Subject: Drive motors for our tote shuttles

We run small shuttle vehicles in our own warehouses and repair them ourselves. For the next series we need a brushless servo motor with its controller built in, about 1,800 a year.

It runs from the vehicle's 24 V battery, which also takes braking current. It must give 70 W continuously (0.167 N m at 4,000 r/min), bolted to an aluminium plate in halls of up to 40 °C, and 0.33 N m briefly when starting. Our wiring allows 6 A per motor. The belt pulls the shaft sideways with 50 N, 10 mm in front of the mounting face. We want 10,000 hours at that load.

The plate has a 16 H7 bore, 4 mm deep, and four M3 threads on a 48 mm circle; the screws go in from the motor's side. The pulley needs a 6 h6 shaft that stands out 20 mm, with a flat 15 mm long, 5.5 mm over the flat.

Neighbouring rollers hold the motor to a 40 mm square frame. Only one side is free, up to 35 mm from the shaft's axis without the plug. There is 57 mm behind the mounting face. Please stay under 400 g.

Our harness ends in a sealed seven-way plug: four contacts of 10 A, three of 1 A. Its lever catches two hooks, 28 mm apart, 4.8 mm above the connector's foot. Snagged cables pull with up to 30 N. Speed commands come over RS-485. Opening the enable line must remove torque even if the software hangs. The vehicle has its own parking brake.

The halls are dry but dusty, and cleaners wipe round the plug with wet cloths. When electronics fail, our bench must replace them without soldering and keep the rest of the motor.

We are aiming at 180 euros each.

---

**What the shuttle asks of the motor**

1. **Torque and speed.** 0.167 N m × 419 rad/s = 70 W. Starting takes twice that torque.
2. **Belt pull.** The bearing centres lie 2.5 and 35.9 mm behind the mounting face. 50 N at 10 mm in front of it loads the front bearing with 50 × 45.9 / 33.4 = 69 N and the rear one with 19 N.
3. **Repair.** Electronics fail more often than windings, so the two must part at plugs.

**Fitting motor and controller into 40 × 57 mm**

4. **Direct drive.** A gearhead would add wearing parts that the operator pays for. The full section gives the torque without one.
5. **No outer case.** A 40 mm square stator is clamped between two end pieces. A 1 mm case would cut the yoke from 1.9 to 0.9 mm at its thinnest, and half a 2.8 mm tooth's flux needs about 1.4 mm.
6. **Controller behind the stator.** On the free side, the board's room (7.5 mm), a cover (2 mm) and the connector (9 mm) would reach 20 + 18.5 = 38.5 mm from the axis, over the 35 allowed. Behind the stator, the body is 51.5 mm long.
7. **Connector on the free side.** On the rear cover it would bring the length to 60.5 mm. On a raised pad it reaches 31.4 mm from the axis.

**Getting 0.33 N m from 10 A**

8. **Twelve slots, ten poles.** Each tooth carries one coil of 12 turns of 0.7 mm wire, and four coils in series make a phase of 48 turns. The estimate is 0.033 N m per ampere of crest current: 5 A for rated torque, 10 A for peak.
9. **Voltage.** At 4,000 r/min the winding gives back about 0.022 × 419 × √3 = 16 V between phases, so 24 V can still drive current in.
10. **Heat.** Rated current is 3.5 A rms. At 0.155 ohm a phase, 3 × 3.5² × 0.155 = 6 W, or 7.5 W when hot, which leaves through the flange into the plate.
11. **One-piece stator sheets.** Separate teeth would hold more copper, but they add joints and threaten the roundness of a 0.35 mm gap. The price favours one stamping. It costs slot space: a 1.2 mm lane stays free for a flat winding needle.
12. **Rotor.** A bought NdFeB ring, 24 mm long, is bonded on 47 sheets under a 0.15 mm stainless sleeve. All stop on an end plate against the shaft's collar.

**Keeping a 0.35 mm gap under belt pull**

13. **Spigots in the stator bore.** Each end piece centres in the bore by a 1.5 mm high spigot, cut in the same set-up as its bearing seat. At the worst tolerances the rotor runs 0.06 mm off centre. A 2 mm dowel in a radial slot sets the angle and leaves centring to the spigot.
14. **Bearings.** A 686 in front and a 695 behind share a 13 mm outside, so one boring tool cuts both seats. Up to 20 N of preload raises the front one's equivalent load to about 0.56 × 69 + 1.8 × 20 = 75 N. With a 686's rating of about 1.08 kN, (1,080 / 75)³ = 3,000 million turns, or 12,400 h at 4,000 r/min.
15. **Preload.** A wave spring of 7 N/mm, squeezed from 4.3 to 1.85 mm, gives 17 N through a shim. If the rotor is forced back, the shim stops after 0.35 mm; the rotor's magnet has 0.8 mm and its core about 0.6 mm.
16. **Shaft.** Hardened stainless 420. The weakest loaded section is the 5.7 mm grinding relief under the front bearing's rear edge: 597 N mm / 18.2 mm³ = 33 MPa.

**Cooling the board, yet letting it out**

17. **Aluminium end pieces.** The transistors face the rear housing's wall through 1.5 mm thermal pads. Zinc castings would add about 60 g and still need machined seats. At 1,800 a year, milling 6061 also saves two casting tools.
18. **Plugs instead of wires.** A ring-shaped board links the coil ends. Three gilt pins pass from it through the wall into sprung sockets on the control board. A nine-way header under the connector enters a socket strip from above. No cables run inside.
19. **Angle sensing.** A 6 mm magnet on the shaft's end faces the board across 1.8 mm, room for a sensor chip and its gap.
20. **Stopping.** The enable line switches the gate drivers' supply, past the microcontroller. The controller holds supply current to 5.2 A.

**A plug that is wiped and tugged**

21. **Bought connector, own plate.** The sealed connector is trapped by a zinc plate with the two hooks, so a tug goes into metal. A land on the housing stands through the foam gasket and takes the plug's push.

**Making**

- Flange, housing: milled 6061-T6, stator side in one set-up.
- Cover: laser-cut 5052, countersunk; no die needed.
- Stator sheets (147,600 a year) and rotor sheets: stamped electrical steel. The stator stack is bonded and electrocoated with its bore masked.
- Coil insulators: moulded PBT-GF30. One mould serves both ends, and the front piece's idle pegs get pockets in the flange.
- Slot liners, insulating film: laser-cut PET; liners folded hot. Coils: enamelled copper, wound on the teeth.
- Rotor end plate: laser-cut stainless 304. Rotor sleeve: sawn from thin stainless tube.
- Shaft: turned, flat milled, hardened, ground. Phase pins, magnet holder: turned brass.
- Connector plate: die-cast zinc, nickel plated; the hooks' undersides would be slow to mill.
- Gaskets: laser-cut silicone and foam. Thermal pads: die-cut.
- Three boards: etched FR4.
- Bought: bearings, magnets, spring, shim, dowels, pin sleeves, connector, header, sockets, screws.

**Assembly**

1. Bond the stack, add liners and insulators, wind, solder on the link ring and phase pins, varnish; add film and sleeves.
2. Build the rotor on its shaft; press on both bearings; bond on the sensor magnet.
3. Bond a dowel into the flange and one into the housing. Drop spring and shim into the housing; set the stator on its spigot and dowel.
4. Guide the rotor in, fit the flange with retaining compound, tighten four M2 × 38 tie screws crosswise.
5. Add thermal pads and control board, then connector and plate, then cover. Calibrate the angle sensor.

**Service.** Take off the connector plate, lift out the connector, remove the cover and three board screws, and pull the board off its pins.

**Check against the brief**

- 70 W continuous at 40 °C: to be tested, on the plate.
- 0.33 N m: to be tested. The supply limit should allow it up to about 2,600 r/min, not at full speed.
- 6 A: to be tested; the controller's limit is set at 5.2 A.
- 50 N belt pull: met; 33 MPa, tripled for the relief's sharp corners, is 100 MPa, and hardened 420 bears over 300 MPa in rotating bending.
- 10,000 h: to be tested; the sum gives 12,400 h.
- Plate and pulley interfaces: met; a 16 h7 boss 3 mm high, 3.2 mm holes on a 48 mm circle, and a 6 h6 shaft that stands out 20 mm, with a flat 15 mm long, 5.5 mm over the flat. One corner notch is closed by the connector's pad, so that M3 screw needs a short or angled key from the side.
- Space: met; 40 mm frame, 51.5 of 57 mm long, 31.4 of 35 mm from the axis.
- 400 g: met; the nominal mass is 320 g, and a sum over the pieces gives about 338 g.
- 30 N cable pull, dust, wet wiping: to be tested. The plug is sealed, but the shaft has no lip seal, so we claim no ingress rating.
- Harness plug: met; four 10 A and three 1 A contacts, hooks 28 mm apart and 4.8 mm above the foot.
- Speed commands over RS-485: to be tested.
- Enable: to be tested. It is one channel, not a certified safety function.
- Board exchange without soldering: met, but a new board needs calibrating. The front bearing is bonded in, so changing it is workshop work.
- Braking into the battery: to be tested; there is no chopper. On a bench supply that takes no current back, only light braking is possible.
- 180 euros: not costed; piece prices and assembly times must be added up before release. One-piece stator sheets, milled end pieces, one insulator mould and a shared bearing diameter serve it. Folding twelve liners crease by crease works against it; a slot-cell inserter would cure that.

design.py (build123d, millimetres) builds the pieces and their assembly, and ends with product, the parts list, where each made piece names the folder of its shop programs. Its other words: bodies: what moves as one, the first standing still; joins: how the copies of a body hold; joints: a tree, each at 0 in the pose drawn; flexible: thin and springy; cables: drawn only; order: each copy with the way it comes from, and how far; show: about six seconds of the product at work; in_place: wound, tied or threaded where it sits; yearly: how many are made in a year; spec: the ratings, loads, sizes and flows of such a product; drives: what moves each axis; tolerances: datums, sizes and fits that matter, by piece. Part 1 of 2:

FILE: design.py
"""Brushless servo motor with built-in controller: 40 mm flange, 24 V, 70 W.

Pieces on the shaft's axis are drawn as seen from behind: x to the right, y up, z rearward along the shaft.
"""

import math

from build123d import *


# Body
SIDE, LENGTH = 40, 51.5
HALF = SIDE / 2
NOTCH, NOTCH_R = 13.5, 3.5  # corner notches clear the heads of M3 mounting screws
CORNER_R, EDGE = 0.5, 0.25
QUARTERS = (0, 90, 180, 270)

# Stator: 12 slots, star connected
SHEET, STATOR_SHEETS = 0.35, 82
STACK = SHEET * STATOR_SHEETS
SLOTS, BORE = 12, 22
SLOT_ANGLE = 360 / SLOTS
TOOTH_W, SHOE_U, YOKE_U = 2.8, 12, 17.3  # u runs outward along a tooth
MOUTH_W, MOUTH_U, SLOT_R, APEX_R = 2, 11.6, 0.3, 1
COAT = 0.02  # electrocoat on the stack
MARK_W, MARK_R = 0.6, 0.2  # a stacking mark along the left and the right side
DOWEL_D, DOWEL_L, DOWEL_IN, DOWEL_DRILL = 2, 6, 3, 3.8  # one dowel clocks each end piece to the stator
DOWEL_HOLE = DOWEL_D + 0.02  # room for retaining compound
DOWEL_ANGLE, DOWEL_SLOT = 237.5, (2.4, DOWEL_D + 0.05)  # the slot lies radially and leaves the centring to the spigots

# Coils, slot liners and insulators: 12 turns fill each lined slot but for a lane of 1.2, for a flat winding needle of 1.1
WIRE, WIRE_PITCH, LAYER_TURNS = 0.7, 0.75, (7, 5)  # bare, and over the enamel
LINER_T, LINER_LIP, LINER_PLAY = 0.1, 0.6, 0.1  # the lips lie under the pole shoes; end play to each insulator
LINER_L = STACK - 2 * LINER_PLAY
STAND_OFF = 0.15  # coat, liner and enamel lie between iron and copper
CAP_R = TOOTH_W / 2 + STAND_OFF
COIL_U = YOKE_U - STAND_OFF - WIRE / 2
LAYER_V = (CAP_R + WIRE_PITCH / 2, CAP_R + 1.5 * WIRE_PITCH)
LAYER_LIFT = 0.6  # the turn that climbs to the second layer
LEAD_CRANKS = (0.65, 0.55)  # bring the start and the end of a coil out to one circle
LEAD_BEND, GROOVE_W = 0.9, WIRE - 0.04  # each coil end is pressed into a groove of the insulator
RING_D, RING_H, GATE_FLAT = 37.4, 3.5, 18.5  # the flat sinks the gate's vestige
CHEEK_U, CHEEK_T, CHEEK_W, CHEEK_H = 11.15, 0.8, 4, 3
TAB_U, TAB_W, TAB_H, TAB_PLAY = 16.5, 1.8, 2, 0.05
PEG_D, PEG_H, PEG_CIRCLE = 1.1, 1.5, 35.8  # the pegs centre the link ring before it meets the coil ends
DRAFT = 0.6

# Front flange
FLANGE_T, EAR_T = 6.3, 4.6
BOSS_D, BOSS_H, BOSS_MOUTH, BOSS_ROOT = 16, 3, 11.5, 0.2  # centring boss, h7
MOUNT_CIRCLE, MOUNT_D, MOUNT_EDGE = 48, 3.2, 0.15  # for M3, ISO 273 fine
TIE_CIRCLE, TIE_ANGLE, TIE_HOLE = 42, 32.5, 2.2
TIE_POCKET_W, TIE_POCKET_DEPTH, TIE_LENGTH = 4.6, 2, 38  # the heads lie 0.3 under the mounting face
SPIGOT_D, SPIGOT_H = BORE - 0.01, 1.5  # centres each end piece in the first four sheets of the stator's bore
COIL_ROOM_D, FRONT_ROOM_DEPTH = 38, 3.8
PEG_WAY_CIRCLE, PEG_WAY_DEPTH = 35.6, 1.4
LEAD_IN = 0.3

# Bearings: bore, outside, width, inner ring's outside
FRONT_BEARING = (6, 13, 5, 8.2)  # 686ZZ
REAR_BEARING = (5, 13, 4, 7.6)  # 695ZZ
SEAT_D, BALL_D = FRONT_BEARING[1] + 0.02, 2  # room for retaining compound in front; the rear ring slides
SHIM = (9, 12.8, 0.3)  # carries the spring's force to the rear outer ring
# A crest-to-crest wave spring of 7 N/mm preloads the bearings with 17 N, and with 14 to 20 N over all tolerances
WAVE_ID, WAVE_OD, WAVE_T, WAVE_GAP, WAVE_FREE, WAVE_WELL = 9.5, 11.5, 0.2, 1.85, 4.3, 12
END_STOP = 0.35  # pushed in so far, the shim lands on the step round the spring's well

# Rear housing, measured from its face on the stator
HOUSING_Z = FLANGE_T + STACK
HOUSING_L = LENGTH - HOUSING_Z
PAD_W, PAD_TOP = 35, 22.4
PAD_X = HALF - PAD_W / 2
REAR_ROOM_DEPTH, WALL_BACK, WALL_BORE = 5.3, 6.6, 8.6
REAR_BEARING_S = -1.1
SHIM_BACK = REAR_BEARING_S + REAR_BEARING[2] + SHIM[2]
REAR_SEAT_FLOOR, WELL_FLOOR = SHIM_BACK + END_STOP, SHIM_BACK + WAVE_GAP
TIE_TAP, TIE_DRILL = 5.6, 7
RIM, RIM_R, LEDGE, POCKET_R = 0.8, 2.9, 1.2, 2.2
COVER_T, COVER_PLAY, COVER_SCREW = 2, 0.15, (15.9, 9.4)
COVER_GASKET_T, COVER_GASKET_SET, COVER_GASKET_LIP = 0.5, 0.4, 1  # squeezed by a fifth; its lip stands in over the ledge
COVER_SEAT = HOUSING_L - COVER_T - COVER_GASKET_SET
PRY_W = 4.4  # a notch in the underside's rim lets a blade under the cover
COVER_SCREW_L, COVER_TAP, COVER_DRILL = 6, 4.3, 5.2
COVER_BOSS = (14.2, 7.2)  # the corner of the bosses for the cover screws
BOARD_BOSS = (6.3, 12.8)  # the corner of the seats under the board

# Rotor: a ring magnet on a laminated core, both against an end plate
ROTOR_SHEET, ROTOR_SHEETS = 0.5, 47  # at a stacking factor of 0.97 the core is 24.2 long
POLES, CORE_D, CORE_BORE = 10, 17.4, 7.5
MAGNET_L = 24
END_PLATE, FRONT_CLEAR = (7.7, 21.2, 0.3), 0.6  # the rotor clears the front spigot by this, and the rear one by 0.8
END_PLATE_Z = FLANGE_T + SPIGOT_H + FRONT_CLEAR
ROTOR_Z = END_PLATE_Z + END_PLATE[2]
VENTS, VENT_D, VENT_CIRCLE = POLES // 2, 2.4, 12.2
ROTOR_D, SLEEVE_T, BOND = 21.3, 0.15, 0.05

# Shaft, measured from the mounting face
SHAFT_D, SHAFT_OUT, FLAT, FLAT_L = 6, 20, 5.5, 15  # h6
TIP_CHAMFER, TIP_HOLE, TIP_CONE, TIP_DEPTH = (0.3, 1), 2, 2.8, 4
SHOULDER_D, COLLAR_D, COLLAR_L, KNURL_D = 7.4, 8.6, 1.5, CORE_BORE + 0.06  # the core sits on a straight knurl
BEARING_PRESS, JOURNAL_LEAD = 0.004, 1  # k5 under both inner rings
FRONT_JOURNAL, REAR_JOURNAL = FRONT_BEARING[0] + BEARING_PRESS, REAR_BEARING[0] + BEARING_PRESS
FRONT_SHOULDER = FRONT_BEARING[2]
REAR_SHOULDER = HOUSING_Z + REAR_BEARING_S
SHAFT_END = REAR_SHOULDER + REAR_BEARING[2] + 0.8
RELIEF_W, RELIEF_DEPTH = 1, 0.15  # run-outs for the grinding wheel
STEM_D, STEM_PLAY, STEM_L, STEM_SEAT, STEM_DRILL, STEM_DRILL_DEPTH = 3, 0.05, 3, 3.5, 2.8, 4.5
SENSOR_MAGNET, HOLDER_D, HOLDER_FLOOR, HOLDER_L = (6, 2.5), 7.6, 0.7, 2.7

# Boards, measured like the housing
LINK_T, LINK_ID, LEAD_HOLE = 0.8, 23, 1.2
LEAD_SHORT = 0.15  # a coil end can only stand short of its groove's bottom, so its hole lies this much further in
LINK_TOP = RING_H + LINK_T
LEAD_END = LINK_TOP + 0.3
PHASE_ANGLES, PHASE_R = (0, 270, 180), 15.6  # U, V, W
PIN_D, PIN_TAIL, PIN_L, PIN_COLLAR, PIN_POINT = 1, 1.4, 7.8, (2, 0.6), (0.4, 0.6)  # from the collar's seat; diameter and length of collar and point
PIN_HOLE, PIN_WAY, PIN_SLEEVE = 1.2, 2.6, (PIN_D + 0.05, 1.8, 2.8)
FILM_T = 0.2  # lies on the pins' collars, between the solder joints and the housing's wall
SOCKET_D, SOCKET_L, SOCKET_FLANGE, SOCKET_MOUTH, SOCKET_HOLE = 1.9, 3, (2.4, 0.4), 1.8, 2  # receptacles for the phase pins
SOCKET_BORE, FINGER_L, FINGER_T, FINGER_SLIT = 1.5, 1.6, 0.1, 0.15  # four sprung fingers in each
BOARD_S, BOARD_T, BOARD_PLAY, BOARD_TOP = 8.7, 1.2, 0.3, 16.4
BOARD_SCREW, BOARD_HOLE, BOARD_SCREW_L = (15.1, -8.6), 2.2, 4
BRIDGE_R, THERMAL_PAD, THERMAL_PAD_R = 11.6, (4.4, 9, 1.5), 0.8  # one pad over the two transistors of each phase

# Header and socket of 2.0 pitch with square pins, between the connector board and the control board
WAYS, WAY_PITCH, HEADER_X, HEADER_PIN, HEADER_HOLE = 9, 2, 2.15, 0.5, 0.8
HEADER_BODY, HEADER_TAIL, HEADER_POST = (2, 1.5), 1.7, 6.5  # width and height of the strip
PORT_DEPTH, PORT_H, PORT_MOUTH = 4.5, 2.5, 1.5  # each way has a funnel
WAY_NETS = ["GND", "GND", "VIN", "VIN", "ENABLE", "SIGNAL_GND", "RS485_A", "RS485_B", "ALARM_OUT"]
GRIP = 0.03  # spring contacts are drawn this far into their pins

# Connector, drawn upright about the middle of the pad: x to the right of the front view, y rearward
GASKET_T, GASKET_SET, GASKET_INSET = 1.2, 0.8, 0.05  # closed-cell foam, squeezed by a third
LAND_L, LAND_W, LAND_R = 22.3, 10.3, 1.8  # stands up through the gasket and takes the plug's push
WINDOW_X, WINDOW_Y, WINDOW_R = (-9.25, 10.35), (-1.75, 4.35), 1.6
WINDOW_DEPTH = PAD_TOP - HALF + RIM + LEDGE + 0.5
PLATE_L, PLATE_W, PLATE_T, PLATE_R, PLATE_DRAFT = 34.8, 16, 1.3, 1, 1.2
PLATE_SCREWS, PLATE_HOLE, PLATE_SCREW_L = (30.8, 11.5), 1.8, 5
SCREW_BAY, SCREW_BAY_DEPTH = (13, 3), 0.3  # the inner corner of the sunk seat of each screw
PLATE_TAP, PLATE_DRILL = 3.3, 3.85
STOP_D = 2.7  # a collar under each screw bears on the pad and sets the gasket's squeeze
POST_T, POST_W, POST_SHOULDER, POST_H, POST_CROWN, POST_CROWN_R = 2, 5.9, 5.2, 6.4, 1.8, 3
HOOK_L, HOOK_W, HOOK_Z = 1.4, 4.4, 4.8
SHROUD_L, SHROUD_W, SHROUD_R, SHROUD_H, SHROUD_EDGE = 24.4, 12.4, 2.6, 6.6, 0.9
FOOT, FOOT_T, SHROUD_FLOOR = 0.6, 0.5, 2
SEAL_Z, SEAL_CORD, SEAL_PROUD = 4.7, 1.3, 0.5
GUIDE_H, GUIDE_T, END_GUIDE_L, BACK_GUIDE_L = 1.6, 1.1, 8, 10.6
BLADE_BAY, KEY_BAY, PIN_BAY = (-10.9, 8.4, -0.7, 4.7), (-10.9, -7.6, -4.2, 0), (2.9, 9.9, -4.8, -2.2)
BLADE, BLADE_PITCH, FIRST_BLADE, BLADE_ROW, BLADE_TOP, FIRST_MATE = (0.6, 1.8), 3.3, -7.7, 2, 5, 1.1
CONTACT, CONTACT_PITCH, FIRST_CONTACT, CONTACT_ROW, CONTACT_TOP = 0.5, 2.3, 4.4, -2.8, 6
TAIL, BLADE_TAIL_W, BLADE_HOLE, CONTACT_HOLE = 2.9, 0.8, 1.2, 0.9  # all seven tails stand in a row under the connector's middle
RIB, RIB_X = (0.8, 3, 1.2), (-6.05, 5.55)  # two ribs stand the connector off its board
CONNECTOR_BOARD_T, WINDOW_PLAY = 1, 0.15
HEADER_Y = BOARD_S + BOARD_T + PORT_H / 2 - HOUSING_L / 2

# Screws: thread, pitch, head and its height, washer and its thickness
TIE_SCREW = (2, 0.4, 3.5, 1.3, 3.9, 0.4)  # JIS B 1188
PLATE_SCREW = (1.6, 0.35, 3.1, 1.3, 3.9, 0.5)
BOARD_PAN = (2, 0.4, 4, 1.6, 0, 0)  # ISO 7045
SUNK_HEAD_D = 4.5  # ISO 10642 M2

# Ratings
VOLTS, PEAK_AMPS, SUPPLY_AMPS = 24, 10, 5.2  # the most in a phase and from the supply
RATED_TORQUE, PEAK_TORQUE, RATED_RPM = 0.167, 0.33, 4000  # 70 W, bolted to a metal plate that cools it

ON_FLOOR = (Align.CENTER, Align.CENTER, Align.MIN)
HANGING = (Align.CENTER, Align.CENTER, Align.MAX)


def turned(point, angle):
    """A point turned about the shaft's axis."""
    c, s = math.cos(math.radians(angle)), math.sin(math.radians(angle))
    return (point[0] * c - point[1] * s, point[0] * s + point[1] * c, *point[2:])


def all_round(corners):
    return [turned(corner, angle) for angle in QUARTERS for corner in corners]


TIE_HOLES = all_round([turned((TIE_CIRCLE / 2, 0), TIE_ANGLE)])
MOUNT_HOLES = all_round([turned((MOUNT_CIRCLE / 2, 0), 45)])
DOWEL_AT = turned((TIE_CIRCLE / 2, 0), DOWEL_ANGLE)
PEG_WAYS = all_round([turned((PEG_WAY_CIRCLE / 2, 0), 45)])  # room for the front insulator's idle pegs
COVER_HOLES = all_round([COVER_SCREW])
BOARD_HOLES = [turned(BOARD_SCREW, angle) for angle in PHASE_ANGLES]
PHASE_HOLES = [turned((PHASE_R, 0), angle) for angle in PHASE_ANGLES]
PLATE_HOLES = [(i * PLATE_SCREWS[0] / 2, j * PLATE_SCREWS[1] / 2) for i in (-1, 1) for j in (-1, 1)]
TOOTH_ANGLES = [SLOT_ANGLE * (k + 0.5) for k in range(SLOTS)]
BLADE_X = [FIRST_BLADE + k * BLADE_PITCH for k in range(4)]
CONTACT_X = [FIRST_CONTACT + k * CONTACT_PITCH for k in range(3)]
WAY_X = [(k - (WAYS - 1) / 2) * WAY_PITCH for k in range(WAYS)]
HEADER_HOLES = [(PAD_X - HEADER_X + x, HEADER_Y) for x in WAY_X]


# Sketches


def rounded(corners):
    """A polygon of (x, y) or (x, y, radius) corners."""
    with BuildSketch() as sketch:
        Polygon(*[corner[:2] for corner in corners], align=None)
        for x, y, radius in (corner for corner in corners if len(corner) == 3):
            fillet(sketch.vertices().sort_by_distance((x, y, 0))[0], radius)
    return sketch.sketch


def notched_square(inset=0, corner=CORNER_R):
    """The body's section, or a line that follows it further in."""
    half, notch = HALF - inset, NOTCH - inset
    return all_round([(half, notch, corner), (notch, notch, NOTCH_R), (notch, half, corner)])


def slot_corners():
    """One slot about the x axis, open to the bore."""
    side = [(BORE / 2 - 1, MOUTH_W / 2), (MOUTH_U, MOUTH_W / 2, SLOT_R)]
    side += [turned((u, -TOOTH_W / 2, SLOT_R), SLOT_ANGLE / 2) for u in (SHOE_U, YOKE_U)]
    apex = (YOKE_U / math.cos(math.radians(SLOT_ANGLE / 2)), 0, APEX_R)
    return [(x, -y, *r) for x, y, *r in side] + [apex] + side[::-1]


def liner_corners():
    """The middle of a slot liner's film, from one lip round to the other."""
    depth, half = COAT + LINER_T / 2, SLOT_ANGLE / 2
    flank, mouth = -TOOTH_W / 2 - depth, turned((MOUTH_U, MOUTH_W / 2), -half)
    slope = math.atan2(-mouth[1] - TOOTH_W / 2, SHOE_U - mouth[0])
    shoe = SHOE_U + depth * math.tan(slope / 2)
    lip = (shoe - LINER_LIP * math.cos(slope), flank - LINER_LIP * math.sin(slope))
    side = [turned(corner, half) for corner in (lip, (shoe, flank, SLOT_R - depth), (YOKE_U - depth, flank, SLOT_R - depth))]
    apex = ((YOKE_U - depth) / math.cos(math.radians(half)), 0, APEX_R - depth)
    return [(x, -y, *r) for x, y, *r in side] + [apex] + side[::-1]


def stator_corners():
    """The body's section, with a vee in the middle of its left and right side."""
    side = [(HALF, -MARK_W / 2), (HALF - MARK_W / 2, 0, MARK_R), (HALF, MARK_W / 2), *notched_square()[:6]]
    return side + [turned(corner, 180) for corner in side]


def tie_pocket():
    """The recess for a tie screw's head, open to the nearest side."""
    x, y = TIE_HOLES[0]
    with BuildSketch() as sketch:
        with Locations((x + TIE_POCKET_W / 2, y)):
            SlotCenterToCenter(TIE_POCKET_W, TIE_POCKET_W)
    return sketch.sketch


def flange_face():
    with BuildSketch() as sketch:
        RectangleRounded(SIDE, SIDE, CORNER_R)
        with PolarLocations(0, 4):
            add(tie_pocket(), mode=Mode.SUBTRACT)
        mouths = all_round([(HALF, TIE_HOLES[0][1] + side * TIE_POCKET_W / 2, 0) for side in (-1, 1)])
        fillet([sketch.vertices().sort_by_distance(corner)[0] for corner in mouths], CORNER_R)
    return sketch.sketch


def housing_outline(top=PAD_TOP):
    """The body's section with the connector's pad, which fills one notch and overhangs another."""
    centre = NOTCH + NOTCH_R
    with BuildSketch() as sketch:
        add(rounded(notched_square()))
        with Locations((PAD_X, top)):
            Rectangle(PAD_W, top - centre, align=(Align.CENTER, Align.MAX))
        Rectangle(HALF, centre, align=Align.MIN)
        with Locations((-centre, centre)):
            Circle(NOTCH_R, mode=Mode.SUBTRACT)
        fillet([v for v in sketch.vertices() if centre + 1 < v.Y < top - 1], CORNER_R)
    return sketch.sketch


def chamber_corners(seats=False):
    """The room for the control board; with seats, its floor in front of the board."""
    half, notch = HALF - RIM - LEDGE, NOTCH - RIM - LEDGE
    corners = [(half, COVER_BOSS[1], POCKET_R), (*COVER_BOSS, 2)]
    slant = lambda y: (COVER_BOSS[0] - (y - COVER_BOSS[1]) * math.tan(math.radians(30)), y)
    if seats:
        corners += [(*slant(BOARD_BOSS[1]), POCKET_R), (*BOARD_BOSS, POCKET_R), (BOARD_BOSS[0], half, POCKET_R)]
    else:
        corners += [(*slant(COVER_BOSS[1] + (COVER_BOSS[0] - notch) / math.tan(math.radians(30))), 5), (notch, half, POCKET_R)]
    return all_round(corners)


def board_outline():
    with BuildSketch() as sketch:
        add(rounded(chamber_corners()))
        offset(amount=-BOARD_PLAY)
        with Locations((0, BOARD_TOP)):
            Rectangle(SIDE, HALF, align=(Align.CENTER, Align.MIN), mode=Mode.SUBTRACT)
    return sketch.sketch


def link_outline():
    with BuildSketch() as sketch:
        Circle(RING_D / 2)
        Circle(LINK_ID / 2, mode=Mode.SUBTRACT)
        with PolarLocations(PEG_CIRCLE / 2 + 1, 4, 45):
            SlotCenterToCenter(2.4, PEG_D + 0.1, mode=Mode.SUBTRACT)
    return sketch.sketch


def window_outline(inset=0):
    """The window in the pad, or a line that follows it further in."""
    (x0, x1), (y0, y1) = WINDOW_X, WINDOW_Y
    with BuildSketch() as sketch:
        with Locations(((x0 + x1) / 2, (y0 + y1) / 2)):
            RectangleRounded(x1 - x0 - 2 * inset, y1 - y0 - 2 * inset, WINDOW_R - inset)
    return sketch.sketch


def cover_outline():
    return rounded(notched_square(RIM + COVER_PLAY, RIM_R - COVER_PLAY))


def half_section(points):
    """A (radius, z) profile, ready to revolve."""
    with BuildSketch(Plane.XZ) as sketch:
        Polygon(*points, align=None)
    return sketch.sketch


def circles_at(part, z, *diameters):
    """The round edges about the axis at one level."""
    edges = part.edges().filter_by(GeomType.CIRCLE).filter_by_position(Axis.Z, z - 0.001, z + 0.001)
    return [e for e in edges if any(abs(2 * e.radius - d) < 0.001 for d in diameters) and math.hypot(e.arc_center.X, e.arc_center.Y) < 0.001]


def rim_at(part, z):
    """The outer edges of the widest face at one level."""
    faces = part.faces().filter_by(Plane.XY).filter_by_position(Axis.Z, z - 0.001, z + 0.001)
    return max(faces, key=lambda face: face.bounding_box().size.X).outer_wire().edges()


# Frame


def dowel_hole():
    """A blind hole that runs to -z: drilled with a flat bottom, reamed and chamfered."""
    reamed, drilled = DOWEL_HOLE / 2, DOWEL_D / 2 - 0.05
    with BuildPart() as hole:
        revolve(half_section([(0, 0), (0, -DOWEL_DRILL), (drilled, -DOWEL_DRILL), (drilled, -DOWEL_IN), (reamed, -DOWEL_IN), (reamed, -MOUNT_EDGE), (reamed + MOUNT_EDGE, 0)]), Axis.Z)
    return hole.part


def make_dowel():
    with BuildPart() as dowel:
        Cylinder(DOWEL_D / 2, DOWEL_L)
        chamfer(dowel.edges().filter_by(GeomType.CIRCLE), LEAD_IN)
    return dowel.part


def make_front_flange():
    with BuildPart() as flange:
        extrude(flange_face(), TIE_POCKET_DEPTH)
        with BuildSketch(Plane.XY.offset(TIE_POCKET_DEPTH)):
            RectangleRounded(SIDE, SIDE, CORNER_R)
        extrude(amount=EAR_T - TIE_POCKET_DEPTH)
        with BuildSketch(Plane.XY.offset(EAR_T)):
            add(rounded(notched_square()))
        extrude(amount=FLANGE_T - EAR_T)
        chamfer(rim_at(flange, 0), EDGE)
        Cylinder(BOSS_D / 2, BOSS_H, align=HANGING)
        fillet(circles_at(flange, 0, BOSS_D), BOSS_ROOT)
        with Locations((0, 0, FLANGE_T - FRONT_ROOM_DEPTH)):
            Cylinder(COIL_ROOM_D / 2, FRONT_ROOM_DEPTH, align=ON_FLOOR, mode=Mode.SUBTRACT)
            Cylinder(SPIGOT_D / 2, FRONT_ROOM_DEPTH + SPIGOT_H, align=ON_FLOOR)
        with Locations((0, 0, FLANGE_T - FRONT_ROOM_DEPTH)), Locations(*PEG_WAYS):
            Cylinder(TIE_HOLE / 2, PEG_WAY_DEPTH, align=HANGING, mode=Mode.SUBTRACT)
        with Locations((*DOWEL_AT, FLANGE_T)):
            add(dowel_hole(), mode=Mode.SUBTRACT)
        Cylinder(SEAT_D / 2, FLANGE_T + SPIGOT_H, align=ON_FLOOR, mode=Mode.SUBTRACT)
        Hole(BOSS_MOUTH / 2)
        with Locations(*[Location((x, y, 0), (180, 0, 0)) for x, y in MOUNT_HOLES]):
            CounterSinkHole(MOUNT_D / 2, MOUNT_D / 2 + MOUNT_EDGE, FLANGE_T, counter_sink_angle=90)
        with Locations(*TIE_HOLES):
            Hole(TIE_HOLE / 2)
        chamfer(circles_at(flange, -BOSS_H, BOSS_D, BOSS_MOUTH), EDGE)
        chamfer(circles_at(flange, FLANGE_T + SPIGOT_H, SEAT_D, SPIGOT_D), LEAD_IN)
    return flange.part


def tapped_hole(thread, pitch, tapped, drilled):
    """A blind tapped hole that runs to -z, drilled with a flat bottom."""
    with BuildPart() as hole:
        Cylinder(thread / 2, tapped, align=HANGING)
        Cylinder((thread - pitch) / 2, drilled, align=HANGING)
    return hole.part


def make_rear_housing():
    pad = Plane((PAD_X, PAD_TOP, HOUSING_L / 2), x_dir=(-1, 0, 0), z_dir=(0, 1, 0))
    with BuildPart() as housing:
        extrude(housing_outline(), HOUSING_L)
        chamfer({*rim_at(housing, HOUSING_L), *housing.faces().sort_by(Axis.Y)[-1].edges()}, EDGE)
        # Stator side: room for the coil ends, spigot, bearing seat and the spring's well
        Cylinder(COIL_ROOM_D / 2, REAR_ROOM_DEPTH, align=ON_FLOOR, mode=Mode.SUBTRACT)
        with Locations((0, 0, -SPIGOT_H)):
            Cylinder(SPIGOT_D / 2, REAR_ROOM_DEPTH + SPIGOT_H, align=ON_FLOOR)
            Cylinder(SEAT_D / 2, REAR_SEAT_FLOOR + SPIGOT_H, align=ON_FLOOR, mode=Mode.SUBTRACT)
        Cylinder(WAVE_WELL / 2, WELL_FLOOR, align=ON_FLOOR, mode=Mode.SUBTRACT)
        chamfer(circles_at(housing, -SPIGOT_H, SEAT_D, SPIGOT_D), LEAD_IN)
        with Locations(Location((*DOWEL_AT, 0), (180, 0, 0))):
            add(dowel_hole(), mode=Mode.SUBTRACT)
        with Locations(*[Location((x, y, 0), (180, 0, 0)) for x, y in TIE_HOLES]):
            add(tapped_hole(*TIE_SCREW[:2], TIE_TAP, TIE_DRILL), mode=Mode.SUBTRACT)
        # Back: seat of the cover, room for the board, and its floor
        for level, corners in ((COVER_SEAT, notched_square(RIM, RIM_R)), (BOARD_S, chamber_corners()), (WALL_BACK, chamber_corners(seats=True))):
            with BuildSketch(Plane.XY.offset(level)):
                add(rounded(corners))
            extrude(amount=HOUSING_L, mode=Mode.SUBTRACT)
        with Locations((0, -HALF, COVER_SEAT)):
            Box(PRY_W, 2 * (RIM + LEDGE), HOUSING_L, align=ON_FLOOR, mode=Mode.SUBTRACT)
        with Locations((0, 0, BOARD_S)):
            Hole(WALL_BORE / 2)
            with Locations(*PHASE_HOLES):
                Hole(PIN_WAY / 2, BOARD_S - REAR_ROOM_DEPTH)
            with Locations(*BOARD_HOLES):
                Hole(BOARD_PAN[0] / 2, BOARD_S - REAR_ROOM_DEPTH)
        with Locations(*[(x, y, COVER_SEAT) for x, y in COVER_HOLES]):
            add(tapped_hole(*BOARD_PAN[:2], COVER_TAP, COVER_DRILL), mode=Mode.SUBTRACT)
        # Pad: the connector's land, the window for its board, and the plate's screws
        with BuildSketch(pad):
            RectangleRounded(LAND_L, LAND_W, LAND_R)
        extrude(amount=GASKET_SET)
        with BuildSketch(pad):
            add(window_outline())
        extrude(amount=WINDOW_DEPTH, both=True, mode=Mode.SUBTRACT)
        with Locations(pad), Locations(*PLATE_HOLES):
            add(tapped_hole(*PLATE_SCREW[:2], PLATE_TAP, PLATE_DRILL), mode=Mode.SUBTRACT)
    return housing.part


def make_rear_cover():
    with BuildPart() as cover:
        extrude(cover_outline(), COVER_T)
        with Locations(*[(x, y, COVER_T) for x, y in COVER_HOLES]):
            CounterSinkHole(BOARD_HOLE / 2, SUNK_HEAD_D / 2, counter_sink_angle=90)
    return cover.part


def gasket_opening():
    """The inner edge of the cover's gasket."""
    half, notch = HALF - RIM - LEDGE - COVER_GASKET_LIP, NOTCH - RIM - LEDGE - COVER_GASKET_LIP
    x, y = (side - COVER_GASKET_LIP for side in COVER_BOSS)
    return all_round([(half, y, 1.2), (x, y, 2), (notch, notch, 5), (notch, half, 1.2)])


def make_cover_gasket():
    with BuildPart() as gasket:
        with BuildSketch():
            add(cover_outline())
            add(rounded(gasket_opening()), mode=Mode.SUBTRACT)
            with Locations(*COVER_HOLES):
                Circle(BOARD_PAN[0] / 2, mode=Mode.SUBTRACT)
        extrude(amount=COVER_GASKET_T)
    return gasket.part


# Stator


def make_stator_lamination():
    with BuildPart() as sheet:
        with BuildSketch():
            add(rounded(stator_corners()))
            Circle(BORE / 2, mode=Mode.SUBTRACT)
            with PolarLocations(0, SLOTS):
                add(rounded(slot_corners()), mode=Mode.SUBTRACT)
            with Locations(*TIE_HOLES):
                Circle(TIE_HOLE / 2, mode=Mode.SUBTRACT)
            with Locations(DOWEL_AT):
                SlotOverall(*DOWEL_SLOT, rotation=DOWEL_ANGLE, mode=Mode.SUBTRACT)
        extrude(amount=SHEET)
    return sheet.part


def make_slot_liner():
    """Film that lines one slot over the stack's length, and is open at the mouth."""
    corners = liner_corners()
    with BuildPart() as liner:
        with BuildSketch():
            with BuildLine():
                FilletPolyline(*[corner[:2] for corner in corners], radius=[corner[2] for corner in corners[1:-1]])
            trace(line_width=LINER_T)
        extrude(amount=LINER_L)
    return liner.part


def make_coil_insulator():
    """Lies on the core's end at z = 0; the wire runs over its half-round caps, which also shut in the slot liners."""
    wall_u = YOKE_U - STAND_OFF
    bay = [(TAB_U, -TAB_W / 2), (TAB_U, TAB_W / 2), *(turned((wall_u, v), SLOT_ANGLE / 2) for v in (-3.3, 3.3))]
    inside = [turned(corner, k * SLOT_ANGLE) for k in range(SLOTS) for corner in bay]
    with BuildPart() as insulator:
        Cone(RING_D / 2, RING_D / 2 - RING_H * math.tan(math.radians(DRAFT)), RING_H, align=ON_FLOOR)
        split(bisect_by=Plane((GATE_FLAT, 0, 0), z_dir=(1, 0, math.tan(math.radians(DRAFT)))), keep=Keep.BOTTOM)
        grow = 1 + RING_H * math.tan(math.radians(DRAFT)) / TAB_U
        with BuildSketch():
            Polygon(*inside, align=None)
        with BuildSketch(Plane.XY.offset(RING_H)):
            Polygon(*[(x * grow, y * grow) for x, y in inside], align=None)
        loft(ruled=True, mode=Mode.SUBTRACT)
        with BuildPart(mode=Mode.PRIVATE) as tooth:
            with BuildSketch(Plane.YZ.offset(CHEEK_U + CHEEK_T / 2)):
                Circle(CAP_R)
                split(bisect_by=Plane.XZ, keep=Keep.BOTTOM)
            extrude(amount=YOKE_U - CHEEK_U - CHEEK_T / 2)
            with BuildSketch():
                with Locations((CHEEK_U + CHEEK_T / 2, 0)):
                    Rectangle(CHEEK_T, CHEEK_W)
            extrude(amount=CHEEK_H, taper=DRAFT)
        with PolarLocations(0, SLOTS, TOOTH_ANGLES[0]):
            add(tooth.part)
        # Grooves hold both ends of each coil upright, under their holes in the link ring
        with BuildSketch():
            with PolarLocations(0, SLOTS, TOOTH_ANGLES[0]), Locations(*[(u - GROOVE_W / 2, v) for u, v in lead_places()]):
                SlotCenterToCenter(GROOVE_W, GROOVE_W)
        extrude(amount=RING_H, taper=-DRAFT, mode=Mode.SUBTRACT)
        # Tabs into the liner of every third slot centre it on the core; pegs hold the link ring
        apex = wall_u / math.cos(math.radians(SLOT_ANGLE / 2)) - TAB_PLAY
        flank = apex - TAB_W / 2 * math.tan(math.radians(SLOT_ANGLE / 2))
        with BuildSketch():
            with PolarLocations(0, 4):
                add(rounded([(TAB_U, -TAB_W / 2), (flank, -TAB_W / 2), (apex, 0, APEX_R), (flank, TAB_W / 2), (TAB_U, TAB_W / 2)]))
        extrude(amount=-TAB_H)
        chamfer(insulator.edges().group_by(Axis.Z)[0], LEAD_IN)
        with Locations((0, 0, RING_H)), PolarLocations(PEG_CIRCLE / 2, 4, 45):
            Cylinder(PEG_D / 2, PEG_H, align=ON_FLOOR)
        chamfer(insulator.edges().group_by(Axis.Z)[-1], LEAD_IN)
    return insulator.part


def coil_runs():
    """The straight runs of a coil in winding order, as (u, v, z from, z to): one layer toward the bore, and a shorter one back."""
    first, second = ([COIL_U - k * WIRE_PITCH for k in range(turns)] for turns in LAYER_TURNS)
    places = [(u, side * v) for layer, v in zip((first, second[::-1]), LAYER_V) for u in layer for side in (1, -1)]
    ends = [STACK * (1 - k % 2) for k in range(len(places) + 1)]
    ends[2 * LAYER_TURNS[0]] += LAYER_LIFT
    return [(*place, ends[k], ends[k + 1]) for k, place in enumerate(places)]


def lead_places():
    """Where the start and the end of a coil stand in the rear insulator, as (u, v)."""
    return [(COIL_U + LEAD_CRANKS[0], LAYER_V[0]), (COIL_U + LEAD_CRANKS[1], -LAYER_V[1])]


def lead_holes():
    """Where the start and the end of each coil meet the link ring."""
    return [[turned((u - LEAD_SHORT, v), angle) for u, v in lead_places()] for angle in TOOTH_ANGLES]


def coil_path():
    runs = coil_runs()
    with BuildLine() as path:
        for (u, v, z0, z1), following in zip(runs, runs[1:] + [None]):
            Line((u, v, z0), (u, v, z1))
            if following:
                TangentArc((u, v, z1), (*following[:2], z1), tangent=(0, 0, z1 - z0))
        for u, v in lead_places():
            crank = 2 * math.sqrt(LEAD_BEND**2 - (LEAD_BEND - (u - COIL_U) / 2) ** 2)
            middle = ((COIL_U + u) / 2, v, STACK + crank / 2)
            for end, way in (((COIL_U, v, STACK), 1), ((u, v, STACK + crank), -1)):
                TangentArc(end, middle, tangent=(0, 0, way))
            Line((u, v, STACK + crank), (u, v, STACK + LEAD_END))
    return path.wire()


def make_coil():
    path = coil_path()
    with BuildPart() as coil:
        with BuildSketch(Plane(path @ 0, z_dir=path % 0)):
            Circle(WIRE / 2)
        sweep(path=path)
    return coil.part


def make_link_ring():
    with BuildPart() as ring:
        extrude(link_outline(), LINK_T)
        with Locations(*[hole for pair in lead_holes() for hole in pair]):
            Hole(LEAD_HOLE / 2)
        with Locations(*PHASE_HOLES):
            Hole(PIN_HOLE / 2)
    return ring.part


def pin_profile():
    """A phase pin's outside from its point to its tail, as (radius, z); the collar stands on the link ring at z = 0."""
    shank, collar = PIN_D / 2, PIN_COLLAR[0] / 2
    return [
        (PIN_POINT[0] / 2, PIN_L), (shank, PIN_L - PIN_POINT[1]), (shank, PIN_COLLAR[1]), (collar, PIN_COLLAR[1]),
        (collar, 0), (shank, 0), (shank, -PIN_TAIL),
    ]


def make_phase_pin():
    with BuildPart() as pin:
        revolve(half_section([(0, PIN_L), *pin_profile(), (0, -PIN_TAIL)]), Axis.Z)
    return pin.part


def make_insulating_film():
    with BuildPart() as film:
        extrude(link_outline(), FILM_T)
        with Locations(*PHASE_HOLES):
            Hole(PIN_HOLE / 2)
    return film.part


def tube(bore, outside, length):
    with BuildPart() as piece:
        Cylinder(outside / 2, length, align=ON_FLOOR)
        Hole(bore / 2)
    return piece.part


def make_pin_sleeve():
    return tube(*PIN_SLEEVE)


# Rotor


def shaft_profile():
    """The shaft's outside from its tip to its rear end, as (radius, z)."""
    out, front, rear = SHAFT_D / 2, FRONT_JOURNAL / 2, REAR_JOURNAL / 2
    core_end = ROTOR_Z + MAGNET_L
    return [
        (out - TIP_CHAMFER[0], -SHAFT_OUT), (out, TIP_CHAMFER[1] - SHAFT_OUT), (out, -JOURNAL_LEAD), (front, 0), (front, FRONT_SHOULDER),
        (SHOULDER_D / 2, FRONT_SHOULDER), (SHOULDER_D / 2, END_PLATE_Z - COLLAR_L), (COLLAR_D / 2, END_PLATE_Z - COLLAR_L), (COLLAR_D / 2, END_PLATE_Z),
        (KNURL_D / 2, END_PLATE_Z), (KNURL_D / 2, core_end), (SHOULDER_D / 2 - LEAD_IN, REAR_SHOULDER), (rear, REAR_SHOULDER),
        (rear, SHAFT_END - LEAD_IN), (rear - LEAD_IN, SHAFT_END),
    ]


def make_shaft():
    point = lambda d: d / 2 / math.tan(math.radians(59))
    cone = (TIP_CONE - TIP_HOLE) / 2 / math.tan(math.radians(30))
    tip_hole = [(0, TIP_DEPTH + point(TIP_HOLE) - SHAFT_OUT), (TIP_HOLE / 2, TIP_DEPTH - SHAFT_OUT), (TIP_HOLE / 2, cone - SHAFT_OUT), (TIP_CONE / 2, -SHAFT_OUT)]
    seat, floor = SHAFT_END - STEM_SEAT, SHAFT_END - STEM_DRILL_DEPTH
    stem_hole = [(STEM_D / 2, SHAFT_END), (STEM_D / 2, seat), (STEM_DRILL / 2, seat), (STEM_DRILL / 2, floor), (0, floor - point(STEM_DRILL))]
    with BuildPart() as shaft:
        revolve(half_section(tip_hole + shaft_profile() + stem_hole), Axis.Z)
        for z, d in ((FRONT_SHOULDER - RELIEF_W, SHAFT_D), (REAR_SHOULDER, REAR_BEARING[0])):
            with Locations((0, 0, z)):
                add(tube(d - 2 * RELIEF_DEPTH, d + 0.1, RELIEF_W), mode=Mode.SUBTRACT)
        with Locations((0, SHAFT_D / 2 - FLAT, -SHAFT_OUT)):
            Box(SHAFT_D, SHAFT_D, FLAT_L, align=(Align.CENTER, Align.MAX, Align.MIN), mode=Mode.SUBTRACT)
    return shaft.part


def make_rotor_end_plate():
    return tube(*END_PLATE)


def make_rotor_lamination():
    with BuildPart() as sheet:
        with BuildSketch():
            Circle(CORE_D / 2)
            Circle(CORE_BORE / 2, mode=Mode.SUBTRACT)
            with PolarLocations(VENT_CIRCLE / 2, VENTS):
                Circle(VENT_D / 2, mode=Mode.SUBTRACT)
        extrude(amount=ROTOR_SHEET)
    return sheet.part


def make_rotor_magnet():
    with BuildPart() as magnet:
        add(tube(CORE_D + 2 * BOND, ROTOR_D - 2 * (SLEEVE_T + BOND), MAGNET_L))
        chamfer(magnet.edges().filter_by(GeomType.CIRCLE), LEAD_IN)
    return magnet.part


def make_magnet_sleeve():
    return tube(ROTOR_D - 2 * SLEEVE_T, ROTOR_D, MAGNET_L)


def make_magnet_holder():
    with BuildPart() as holder:
        Cylinder(HOLDER_D / 2, HOLDER_L, align=ON_FLOOR)
        Cylinder((STEM_D - STEM_PLAY) / 2, STEM_L, align=HANGING)
        with Locations((0, 0, HOLDER_FLOOR)):
            Cylinder(SENSOR_MAGNET[0] / 2 + BOND, HOLDER_L, align=ON_FLOOR, mode=Mode.SUBTRACT)
        chamfer(circles_at(holder, -STEM_L, STEM_D - STEM_PLAY), LEAD_IN)
    return holder.part


def make_sensor_magnet():
    with BuildPart() as magnet:
        Cylinder(SENSOR_MAGNET[0] / 2, SENSOR_MAGNET[1], align=ON_FLOOR)
        chamfer(magnet.edges().filter_by(GeomType.CIRCLE), 0.2)
    return magnet.part


def make_inner_ring(bore, outside, width, shoulder):
    with BuildPart() as ring:
        add(tube(bore, shoulder, width))
        with Locations((0, 0, width / 2)):
            Torus((bore + outside) / 4, BALL_D / 2, mode=Mode.SUBTRACT)
    return ring.part


def make_outer_ring(bore, outside, width, shoulder):
    gap, lip = shoulder / 2 + 0.15, outside / 2 - 0.95
    face = [(gap, 0.5), (gap + 0.35, 0.25), (lip - 0.45, 0.25), (lip - 0.25, 0.45), (lip, 0.2), (lip, 0), (outside / 2 - 0.15, 0), (outside / 2, 0.15)]
    with BuildPart() as ring:
        revolve(half_section(face + [(r, width - z) for r, z in face[::-1]]), Axis.Z)
        with Locations((0, 0, width / 2)):
            Torus((bore + outside) / 4, BALL_D / 2 - 0.03)
    return ring.part


def make_shim():
    return tube(*SHIM)


def make_wave_washer():
    """A flat wire of three turns, two and a half waves to the turn, drawn 0.1 into its seat at each end."""
    step = WAVE_T + 0.02
    wave = (WAVE_GAP + 0.2 - WAVE_T - 2 * step) / 3
    # Troughs and crests, as so many waves and wires high; each crest carries the trough one turn on
    knots = [(0, 0), (1, 0)] * 3 + [(1, 1), (2, 1)] * 2 + [(1, 1), (3, 2)] + [(2, 2), (3, 2)] * 2
    heights = [WAVE_T / 2 - 0.1 + waves * wave + wires * step for waves, wires in knots]
    with BuildPart() as washer:
        for k, (low, high) in enumerate(zip(heights, heights[1:])):
            sections = []
            for part in range(5):
                angle, z = 72 * (k + part / 4), low + (high - low) * (1 - math.cos(math.pi * part / 4)) / 2
                middle = turned(((WAVE_ID + WAVE_OD) / 4, 0, z), angle)
                with BuildSketch(Plane(middle, x_dir=turned((1, 0, 0), angle), z_dir=turned((0, -1, 0), angle)), mode=Mode.PRIVATE) as section:
                    Rectangle((WAVE_OD - WAVE_ID) / 2, WAVE_T)
                sections.append(section.sketch)
            loft(sections)
    return washer.part


# Electronics


def make_control_board():
    with BuildPart() as board:
        extrude(board_outline(), BOARD_T)
        with Locations(*BOARD_HOLES):
            Hole(BOARD_HOLE / 2)
        with Locations(*PHASE_HOLES):
            Hole(SOCKET_HOLE / 2)
    return board.part


def make_phase_socket():
    """Its flange lies on the board's underside at z = 0, and its funnel faces the pin."""
    bore, tip, flange = SOCKET_BORE / 2, (PIN_D - GRIP) / 2, SOCKET_FLANGE[1]
    shell = [(SOCKET_MOUTH / 2, -flange), (SOCKET_FLANGE[0] / 2, -flange), (SOCKET_FLANGE[0] / 2, 0), (SOCKET_D / 2, 0), (SOCKET_D / 2, SOCKET_L), (bore, SOCKET_L)]
    with BuildPart() as socket:
        revolve(half_section(shell + [(bore, 0), (tip + FINGER_T, FINGER_L), (tip, FINGER_L), (bore - FINGER_T, 0)]), Axis.Z)
        with Locations((0, 0, flange)), PolarLocations(0, 2, 0, 180):
            Box(SOCKET_BORE - FINGER_T / 2, FINGER_SLIT, FINGER_L, align=ON_FLOOR, mode=Mode.SUBTRACT)
    return socket.part


def make_thermal_pad():
    with BuildPart() as pad:
        with BuildSketch():
            RectangleRounded(*THERMAL_PAD[:2], THERMAL_PAD_R)
        extrude(amount=THERMAL_PAD[2])
    return pad.part


def make_board_socket():
    """A right-angle socket strip; its mouth is at y = 0, and it lies on the board at z = 0."""
    with BuildPart() as socket:
        Box(WAYS * WAY_PITCH, PORT_DEPTH, PORT_H, align=(Align.CENTER, Align.MAX, Align.MIN))
        for side, depth, taper in ((HEADER_PIN - GRIP, PORT_DEPTH, 0), (PORT_MOUTH, 0.8, 35)):
            with BuildSketch(Plane.XZ):
                with Locations(*[(x, PORT_H / 2) for x in WAY_X]):
                    Rectangle(side, side)
            extrude(amount=depth, taper=taper, mode=Mode.SUBTRACT)
    return socket.part


def make_pin_header():
    """Hangs under the connector board, whose underside is at z = 0."""
    with BuildPart() as header:
        with Locations(*[(x, 0, HEADER_TAIL) for x in WAY_X]):
            Box(HEADER_PIN, HEADER_PIN, HEADER_TAIL + HEADER_BODY[1] + HEADER_POST, align=HANGING)
        chamfer(header.edges().group_by(Axis.Z)[0], 0.15)
        Box(WAYS * WAY_PITCH, *HEADER_BODY, align=HANGING)
    return header.part


def make_connector_board():
    """Carries the connector's seven tails over to the header, and pilots in the pad's window."""
    with BuildPart() as board:
        extrude(window_outline(WINDOW_PLAY), CONNECTOR_BOARD_T)
        for places, d in (([(x, 0) for x in BLADE_X], BLADE_HOLE), ([(x, 0) for x in CONTACT_X], CONTACT_HOLE), (HEADER_HOLES, HEADER_HOLE)):
            with Locations(*places):
                Hole(d / 2)
    return board.part


# Connector


def make_connector_gasket():
    with BuildPart() as gasket:
        with BuildSketch():
            RectangleRounded(PLATE_L - 2 * GASKET_INSET, PLATE_W - 2 * GASKET_INSET, PLATE_R)
            RectangleRounded(LAND_L + 2 * GASKET_INSET, LAND_W + 2 * GASKET_INSET, LAND_R, mode=Mode.SUBTRACT)
            with Locations(*PLATE_HOLES):
                Circle(STOP_D / 2, mode=Mode.SUBTRACT)
        extrude(amount=GASKET_T)
    return gasket.part


def shroud_outline(more=0):
    with BuildSketch() as sketch:
        RectangleRounded(SHROUD_L + 2 * more, SHROUD_W + 2 * more, SHROUD_R + more)
    return sketch.sketch


def hook_core():
    """The die's steel that rises through the plate to form the underside of a hook."""
    inner = PLATE_L / 2 - POST_T
    with BuildPart() as core:
        for z, x0, x1, width in ((0, SHROUD_L / 2 - 1.5, inner + 0.25, POST_W + 0.5), (HOOK_Z, inner - HOOK_L - 0.2, inner, POST_W)):
            with BuildSketch(Plane.XY.offset(z)):
                with Locations(((x0 + x1) / 2, 0)):
                    Rectangle(x1 - x0, width)
        loft(ruled=True)
    return core.part


def plate_window():
    """The opening for the shroud, the rebate for its foot, and the room under both hooks."""
    with BuildPart() as window:
        extrude(shroud_outline(0.15), PLATE_T, taper=2)
        extrude(shroud_outline(FOOT + 0.15), FOOT_T, taper=2)
        with PolarLocations(0, 2):
            add(hook_core())
    return window.part


def make_connector_plate():
    """A frame that traps the connector's foot, with a hooked post at each end for the plug's locking lever."""
    inner, lean = PLATE_L / 2 - POST_T, math.tan(math.radians(PLATE_DRAFT))
    half = [(POST_W / 2, 0), (POST_W / 2 - lean * POST_SHOULDER, POST_SHOULDER, 0.4), (POST_CROWN / 2, POST_H, POST_CROWN_R)]
    bay_l, bay_w = PLATE_L / 2 - SCREW_BAY[0], PLATE_W / 2 - SCREW_BAY[1]
    gable = half + [(-y, *rest) for y, *rest in half[::-1]]
    with BuildPart() as post:
        with BuildSketch(Plane.XZ):
            Polygon((inner, 0), (PLATE_L / 2, 0), (PLATE_L / 2 - lean * POST_H, POST_H), (inner, POST_H), align=None)
        extrude(amount=POST_W, both=True)
        with Locations((inner, 0, HOOK_Z)):
            Box(2 * HOOK_L, HOOK_W, POST_H, align=ON_FLOOR)
        with BuildSketch(Plane.YZ):
            add(rounded(gable))
        extrude(amount=PLATE_L, mode=Mode.INTERSECT)
    with BuildPart() as plate:
        with BuildSketch():
            RectangleRounded(PLATE_L, PLATE_W, PLATE_R)
        extrude(amount=PLATE_T, taper=PLATE_DRAFT)
        with BuildPart(mode=Mode.PRIVATE) as bay:
            Box(2 * bay_l, 2 * bay_w, PLATE_T, align=ON_FLOOR)
            fillet(bay.edges().filter_by(Axis.Z), PLATE_R)
            fillet(bay.edges().group_by(Axis.Z)[0], SCREW_BAY_DEPTH)
        with Locations((0, 0, PLATE_T - SCREW_BAY_DEPTH)), GridLocations(PLATE_L, PLATE_W, 2, 2):
            add(bay.part, mode=Mode.SUBTRACT)
        with PolarLocations(0, 2):
            add(post.part)
        add(plate_window(), mode=Mode.SUBTRACT)
        with Locations(*PLATE_HOLES):
            Cone(STOP_D / 2 - GASKET_SET * lean, STOP_D / 2, GASKET_SET, align=HANGING)
            Hole(PLATE_HOLE / 2)
    return plate.part


def make_blade(top=BLADE_TOP):
    """A flat blade, with a leg inside the connector's floor that leads to its tail."""
    near, far, tail = BLADE_ROW - BLADE[1] / 2, BLADE_ROW + BLADE[1] / 2, BLADE_TAIL_W / 2
    under, over = FOOT_T, SHROUD_FLOOR - FOOT_T
    with BuildPart() as blade:
        with BuildSketch(Plane.YZ):
            Polygon((-tail, -TAIL), (tail, -TAIL), (tail, under), (far, under), (far, top), (near, top), (near, over), (-tail, over), align=None)
        extrude(amount=BLADE[0] / 2, both=True)
        chamfer(blade.edges().group_by(Axis.Z)[-1], 0.2)
    return blade.part


def make_contact():
    """A signal pin, cranked inside the connector's floor so that its tail stands in the row of the blades' tails."""
    with BuildPart() as contact:
        with BuildSketch(Plane.YZ):
            with BuildLine():
                Polyline((0, -TAIL), (0, SHROUD_FLOOR / 2), (CONTACT_ROW, SHROUD_FLOOR / 2), (CONTACT_ROW, CONTACT_TOP))
            trace(line_width=CONTACT)
        extrude(amount=CONTACT / 2, both=True)
    return contact.part


def make_connector_seal():
    with BuildPart() as seal:
        path = shroud_outline(SEAL_PROUD - SEAL_CORD / 2).wire()
        with BuildSketch(Plane(path @ 0, z_dir=path % 0)):
            Circle(SEAL_CORD / 2)
        sweep(path=path)
    return seal.part

def make_connector_body():
    with BuildPart() as body:
        extrude(shroud_outline(), SHROUD_H)
        fillet(rim_at(body, SHROUD_H), SHROUD_EDGE)
        extrude(shroud_outline(FOOT), FOOT_T)
        with Locations(*[(x, 0) for x in RIB_X]):
            Box(*RIB, align=HANGING)
        with Locations((0, 0, SEAL_Z)):
            add(make_connector_seal(), mode=Mode.SUBTRACT)
        with BuildSketch(Plane.XY.offset(SHROUD_FLOOR)):
            for x0, x1, y0, y1 in (BLADE_BAY, KEY_BAY, PIN_BAY):
                with Locations(((x0 + x1) / 2, (y0 + y1) / 2)):
                    RectangleRounded(x1 - x0, y1 - y0, 0.5)
        extrude(amount=SHROUD_H, mode=Mode.SUBTRACT)
        # Two guides key the plug, one with a ramp at its foot and the back one with two
        guide = [(0, -0.5), (-GUIDE_T, -0.5), (-GUIDE_T, GUIDE_H, 0.4), (-0.15, GUIDE_H, 0.4), (0, 0)]
        ramp = [(0, -0.1), (0, -1.6), (0.6, -1.6), (0.6, -0.7)]
        end = Plane((BLADE_BAY[0], 0, SHROUD_H), x_dir=(1, 0, 0), z_dir=(0, -1, 0))
        back = Plane((0, BLADE_BAY[3], SHROUD_H), x_dir=(0, -1, 0), z_dir=(-1, 0, 0))
        for plane, length, ramps in ((end, END_GUIDE_L, [(0, 5.6)]), (back, BACK_GUIDE_L, [(-3.1, 4.8), (3.1, 4.8)])):
            with BuildSketch(plane):
                add(rounded(guide))
            extrude(amount=length / 2, both=True)
            for middle, width in ramps:
                with BuildSketch(plane.offset(middle)):
                    add(rounded(ramp))
                extrude(amount=width / 2, both=True)
        with Locations(*[(x, 0) for x in BLADE_X]):
            add(make_blade(), mode=Mode.SUBTRACT)
        with Locations(*[(x, 0) for x in CONTACT_X]):
            add(make_contact(), mode=Mode.SUBTRACT)
    return body.part


# Screws


def make_pan_screw(length, thread, pitch, head, height, washer, washer_t):
    """A cross-recessed pan head; a captive washer takes up part of its length."""
    top = washer_t + height
    with BuildPart() as screw:
        Cylinder(head / 2, top, align=ON_FLOOR)
        fillet(circles_at(screw, top, head), 0.55 * height)
        if washer:
            Cylinder(washer / 2, washer_t, align=ON_FLOOR)
        Cylinder(thread / 2, length - washer_t, align=HANGING)
        chamfer(circles_at(screw, washer_t - length, thread), 0.6 * pitch)
        for plane in (Plane.XZ, Plane.YZ):
            with BuildSketch(plane):
                Polygon((-0.3 * head, top), (-0.08 * head, top - 0.8 * height), (0.08 * head, top - 0.8 * height), (0.3 * head, top), align=None)
            extrude(amount=0.07 * head, both=True, mode=Mode.SUBTRACT)
    return screw.part


def make_cover_screw():
    thread = BOARD_PAN[0]
    sunk = (SUNK_HEAD_D - thread) / 2
    with BuildPart() as screw:
        revolve(half_section([(0, 0), (0, -COVER_SCREW_L), (thread / 2 - 0.2, -COVER_SCREW_L), (thread / 2, 0.2 - COVER_SCREW_L), (thread / 2, -sunk), (SUNK_HEAD_D / 2, 0)]), Axis.Z)
        with BuildSketch():
            RegularPolygon(0.65, 6, major_radius=False)
        extrude(amount=-0.8, mode=Mode.SUBTRACT)
    return screw.part


# Places


def on_axis(z, at=(0, 0), turn=0, forward=False):
    """A place z behind the mounting face; forward turns the piece to face the other way."""
    return Plane((0, 0, HALF), x_dir=(-1, 0, 0), z_dir=(0, 1, 0)).location * Pos(*at, z) * Rot(0, 0, turn) * Rot(0, 180 * forward, 0)


def on_pad(z, x=0, y=0):
    """A place z above the squeezed gasket."""
    return Pos(x - PAD_X, y + HOUSING_Z + HOUSING_L / 2, HALF + PAD_TOP + GASKET_SET + z)


if __name__ == "__main__":
    stator_lamination, rotor_lamination, coil, insulator = make_stator_lamination(), make_rotor_lamination(), make_coil(), make_coil_insulator()
    liner, phase_pin, pin_sleeve, phase_socket, thermal_pad = make_slot_liner(), make_phase_pin(), make_pin_sleeve(), make_phase_socket(), make_thermal_pad()
    blade, contact, cover_screw, dowel = make_blade(), make_contact(), make_cover_screw(), make_dowel()
    tie_screw, plate_screw, board_screw = make_pan_screw(TIE_LENGTH, *TIE_SCREW), make_pan_screw(PLATE_SCREW_L, *PLATE_SCREW), make_pan_screw(BOARD_SCREW_L, *BOARD_PAN)
    assembly = Compound(children=[
        on_axis(0) * make_front_flange(),  # Front flange-1
        on_axis(HOUSING_Z) * make_rear_housing(),  # Rear housing-1
        on_axis(LENGTH - COVER_T) * make_rear_cover(),  # Rear cover-1
        on_axis(HOUSING_Z + COVER_SEAT) * make_cover_gasket(),  # Cover gasket-1
        *[on_axis(z, DOWEL_AT) * dowel for z in (FLANGE_T, HOUSING_Z)],  # Dowel
        *[on_axis(FLANGE_T + k * SHEET) * stator_lamination for k in range(STATOR_SHEETS)],  # Stator lamination
        *[on_axis(FLANGE_T + LINER_PLAY, turn=k * SLOT_ANGLE) * liner for k in range(SLOTS)],  # Slot liner
        on_axis(FLANGE_T, forward=True) * insulator,  # Coil insulator-1
        on_axis(HOUSING_Z) * insulator,  # Coil insulator-2
        *[on_axis(FLANGE_T, turn=angle) * coil for angle in TOOTH_ANGLES],  # Stator coil
        on_axis(HOUSING_Z + RING_H) * make_link_ring(),  # Link ring-1
        *[on_axis(HOUSING_Z + LINK_TOP, at) * phase_pin for at in PHASE_HOLES],  # Phase pin
        on_axis(HOUSING_Z + LINK_TOP + PIN_COLLAR[1]) * make_insulating_film(),  # Insulating film-1
        *[on_axis(HOUSING_Z + LINK_TOP + PIN_COLLAR[1] + FILM_T, at) * pin_sleeve for at in PHASE_HOLES],  # Pin sleeve
        on_axis(0) * make_shaft(),  # Shaft-1
        on_axis(END_PLATE_Z) * make_rotor_end_plate(),  # Rotor end plate-1
        *[on_axis(ROTOR_Z + k * ROTOR_SHEET) * rotor_lamination for k in range(ROTOR_SHEETS)],  # Rotor lamination
        on_axis(ROTOR_Z) * make_rotor_magnet(),  # Rotor magnet-1
        on_axis(ROTOR_Z) * make_magnet_sleeve(),  # Rotor sleeve-1
        on_axis(0) * make_inner_ring(*FRONT_BEARING),  # Front bearing inner ring-1
        on_axis(0) * make_outer_ring(*FRONT_BEARING),  # Front bearing outer ring-1
        on_axis(REAR_SHOULDER) * make_inner_ring(*REAR_BEARING),  # Rear bearing inner ring-1
        on_axis(REAR_SHOULDER) * make_outer_ring(*REAR_BEARING),  # Rear bearing outer ring-1
        on_axis(REAR_SHOULDER + REAR_BEARING[2]) * make_shim(),  # Shim-1
        on_axis(HOUSING_Z + SHIM_BACK) * make_wave_washer(),  # Wave washer-1
        on_axis(SHAFT_END) * make_magnet_holder(),  # Magnet holder-1
        on_axis(SHAFT_END + HOLDER_FLOOR) * make_sensor_magnet(),  # Encoder magnet-1
        *[on_axis(TIE_POCKET_DEPTH, at, 20, forward=True) * tie_screw for at in TIE_HOLES],  # Tie screw
        *[on_axis(HOUSING_Z + WALL_BACK, turned((BRIDGE_R, 0), angle), angle) * thermal_pad for angle in PHASE_ANGLES],  # Thermal pad
        on_axis(HOUSING_Z + BOARD_S) * make_control_board(),  # Control board-1
        *[on_axis(HOUSING_Z + BOARD_S + BOARD_T, at) * board_screw for at in BOARD_HOLES],  # Board screw, thread lock
        *[on_axis(HOUSING_Z + BOARD_S, at) * phase_socket for at in PHASE_HOLES],  # Phase socket
        on_axis(HOUSING_Z + BOARD_S + BOARD_T, (HEADER_X, BOARD_TOP)) * make_board_socket(),  # Board socket-1
        on_pad(-RIB[2] - CONNECTOR_BOARD_T, PAD_X - HEADER_X, HEADER_Y) * make_pin_header(),  # Pin header-1
        on_pad(-RIB[2] - CONNECTOR_BOARD_T) * make_connector_board(),  # Connector board-1
        on_pad(-GASKET_SET) * make_connector_gasket(),  # Connector gasket-1
        on_pad(0) * make_connector_body(),  # Connector body-1
        on_pad(SEAL_Z) * make_connector_seal(),  # Connector seal-1
        on_pad(0, BLADE_X[0]) * make_blade(BLADE_TOP + FIRST_MATE),  # Ground blade-1
        *[on_pad(0, x) * blade for x in BLADE_X[1:]],  # Connector blade
        *[on_pad(0, x) * contact for x in CONTACT_X],  # Signal contact
        on_pad(0) * make_connector_plate(),  # Connector plate-1
        *[on_pad(PLATE_T - SCREW_BAY_DEPTH, *at) * plate_screw for at in PLATE_HOLES],  # Plate screw
        *[on_axis(LENGTH, at) * cover_screw for at in COVER_HOLES],  # Cover screw, thread lock
    ])


def copies(name, count):
    return [f"{name}-{k + 1}" for k in range(count)]


def one_by_one(names, way, travel):
    return [{"put": [name], "from": way, "travel": travel} for name in names]


def male_thread(screw, length):
    return [{"male": True, "d": screw[0], "pitch": screw[1], "from": [0, 0, 0], "to": [0, 0, screw[5] - length]}]


FRONT, REAR, UP, DOWN = [0, -1, 0], [0, 1, 0], [0, 0, 1], [0, 0, -1]
STATOR, ROTOR = copies("Stator lamination", STATOR_SHEETS), copies("Rotor lamination", ROTOR_SHEETS)
LINERS, COILS, PINS, SOCKETS = copies("Slot liner", SLOTS), copies("Stator coil", SLOTS), copies("Phase pin", 3), copies("Phase socket", 3)
CONTACTS = ["Ground blade-1", *copies("Connector blade", 3), *copies("Signal contact", 3)]
CONNECTOR = "sealed 7-way panel connector, 4 blades 10 A and 3 pins 1 A"

product = {
    "name": "Brushless servo motor with built-in controller, 40 mm flange, 24 V 70 W",
    "yearly": 1800,
    "pieces": {
        "Front flange": {"folder": "front_flange", "material": "aluminium 6061-T6", "finish": "aluminium"},
        "Rear housing": {"folder": "rear_housing", "material": "aluminium 6061-T6", "finish": "aluminium"},
        "Rear cover": {"folder": "rear_cover", "material": "aluminium 5052-H32", "finish": "aluminium"},
        "Cover gasket": {"folder": "cover_gasket", "material": "silicone", "finish": "black rubber"},
        "Dowel": {"bought": "dowel pin ISO 8734, 2 m6 x 6", "material": "steel", "finish": "steel", "grams": 0.15},
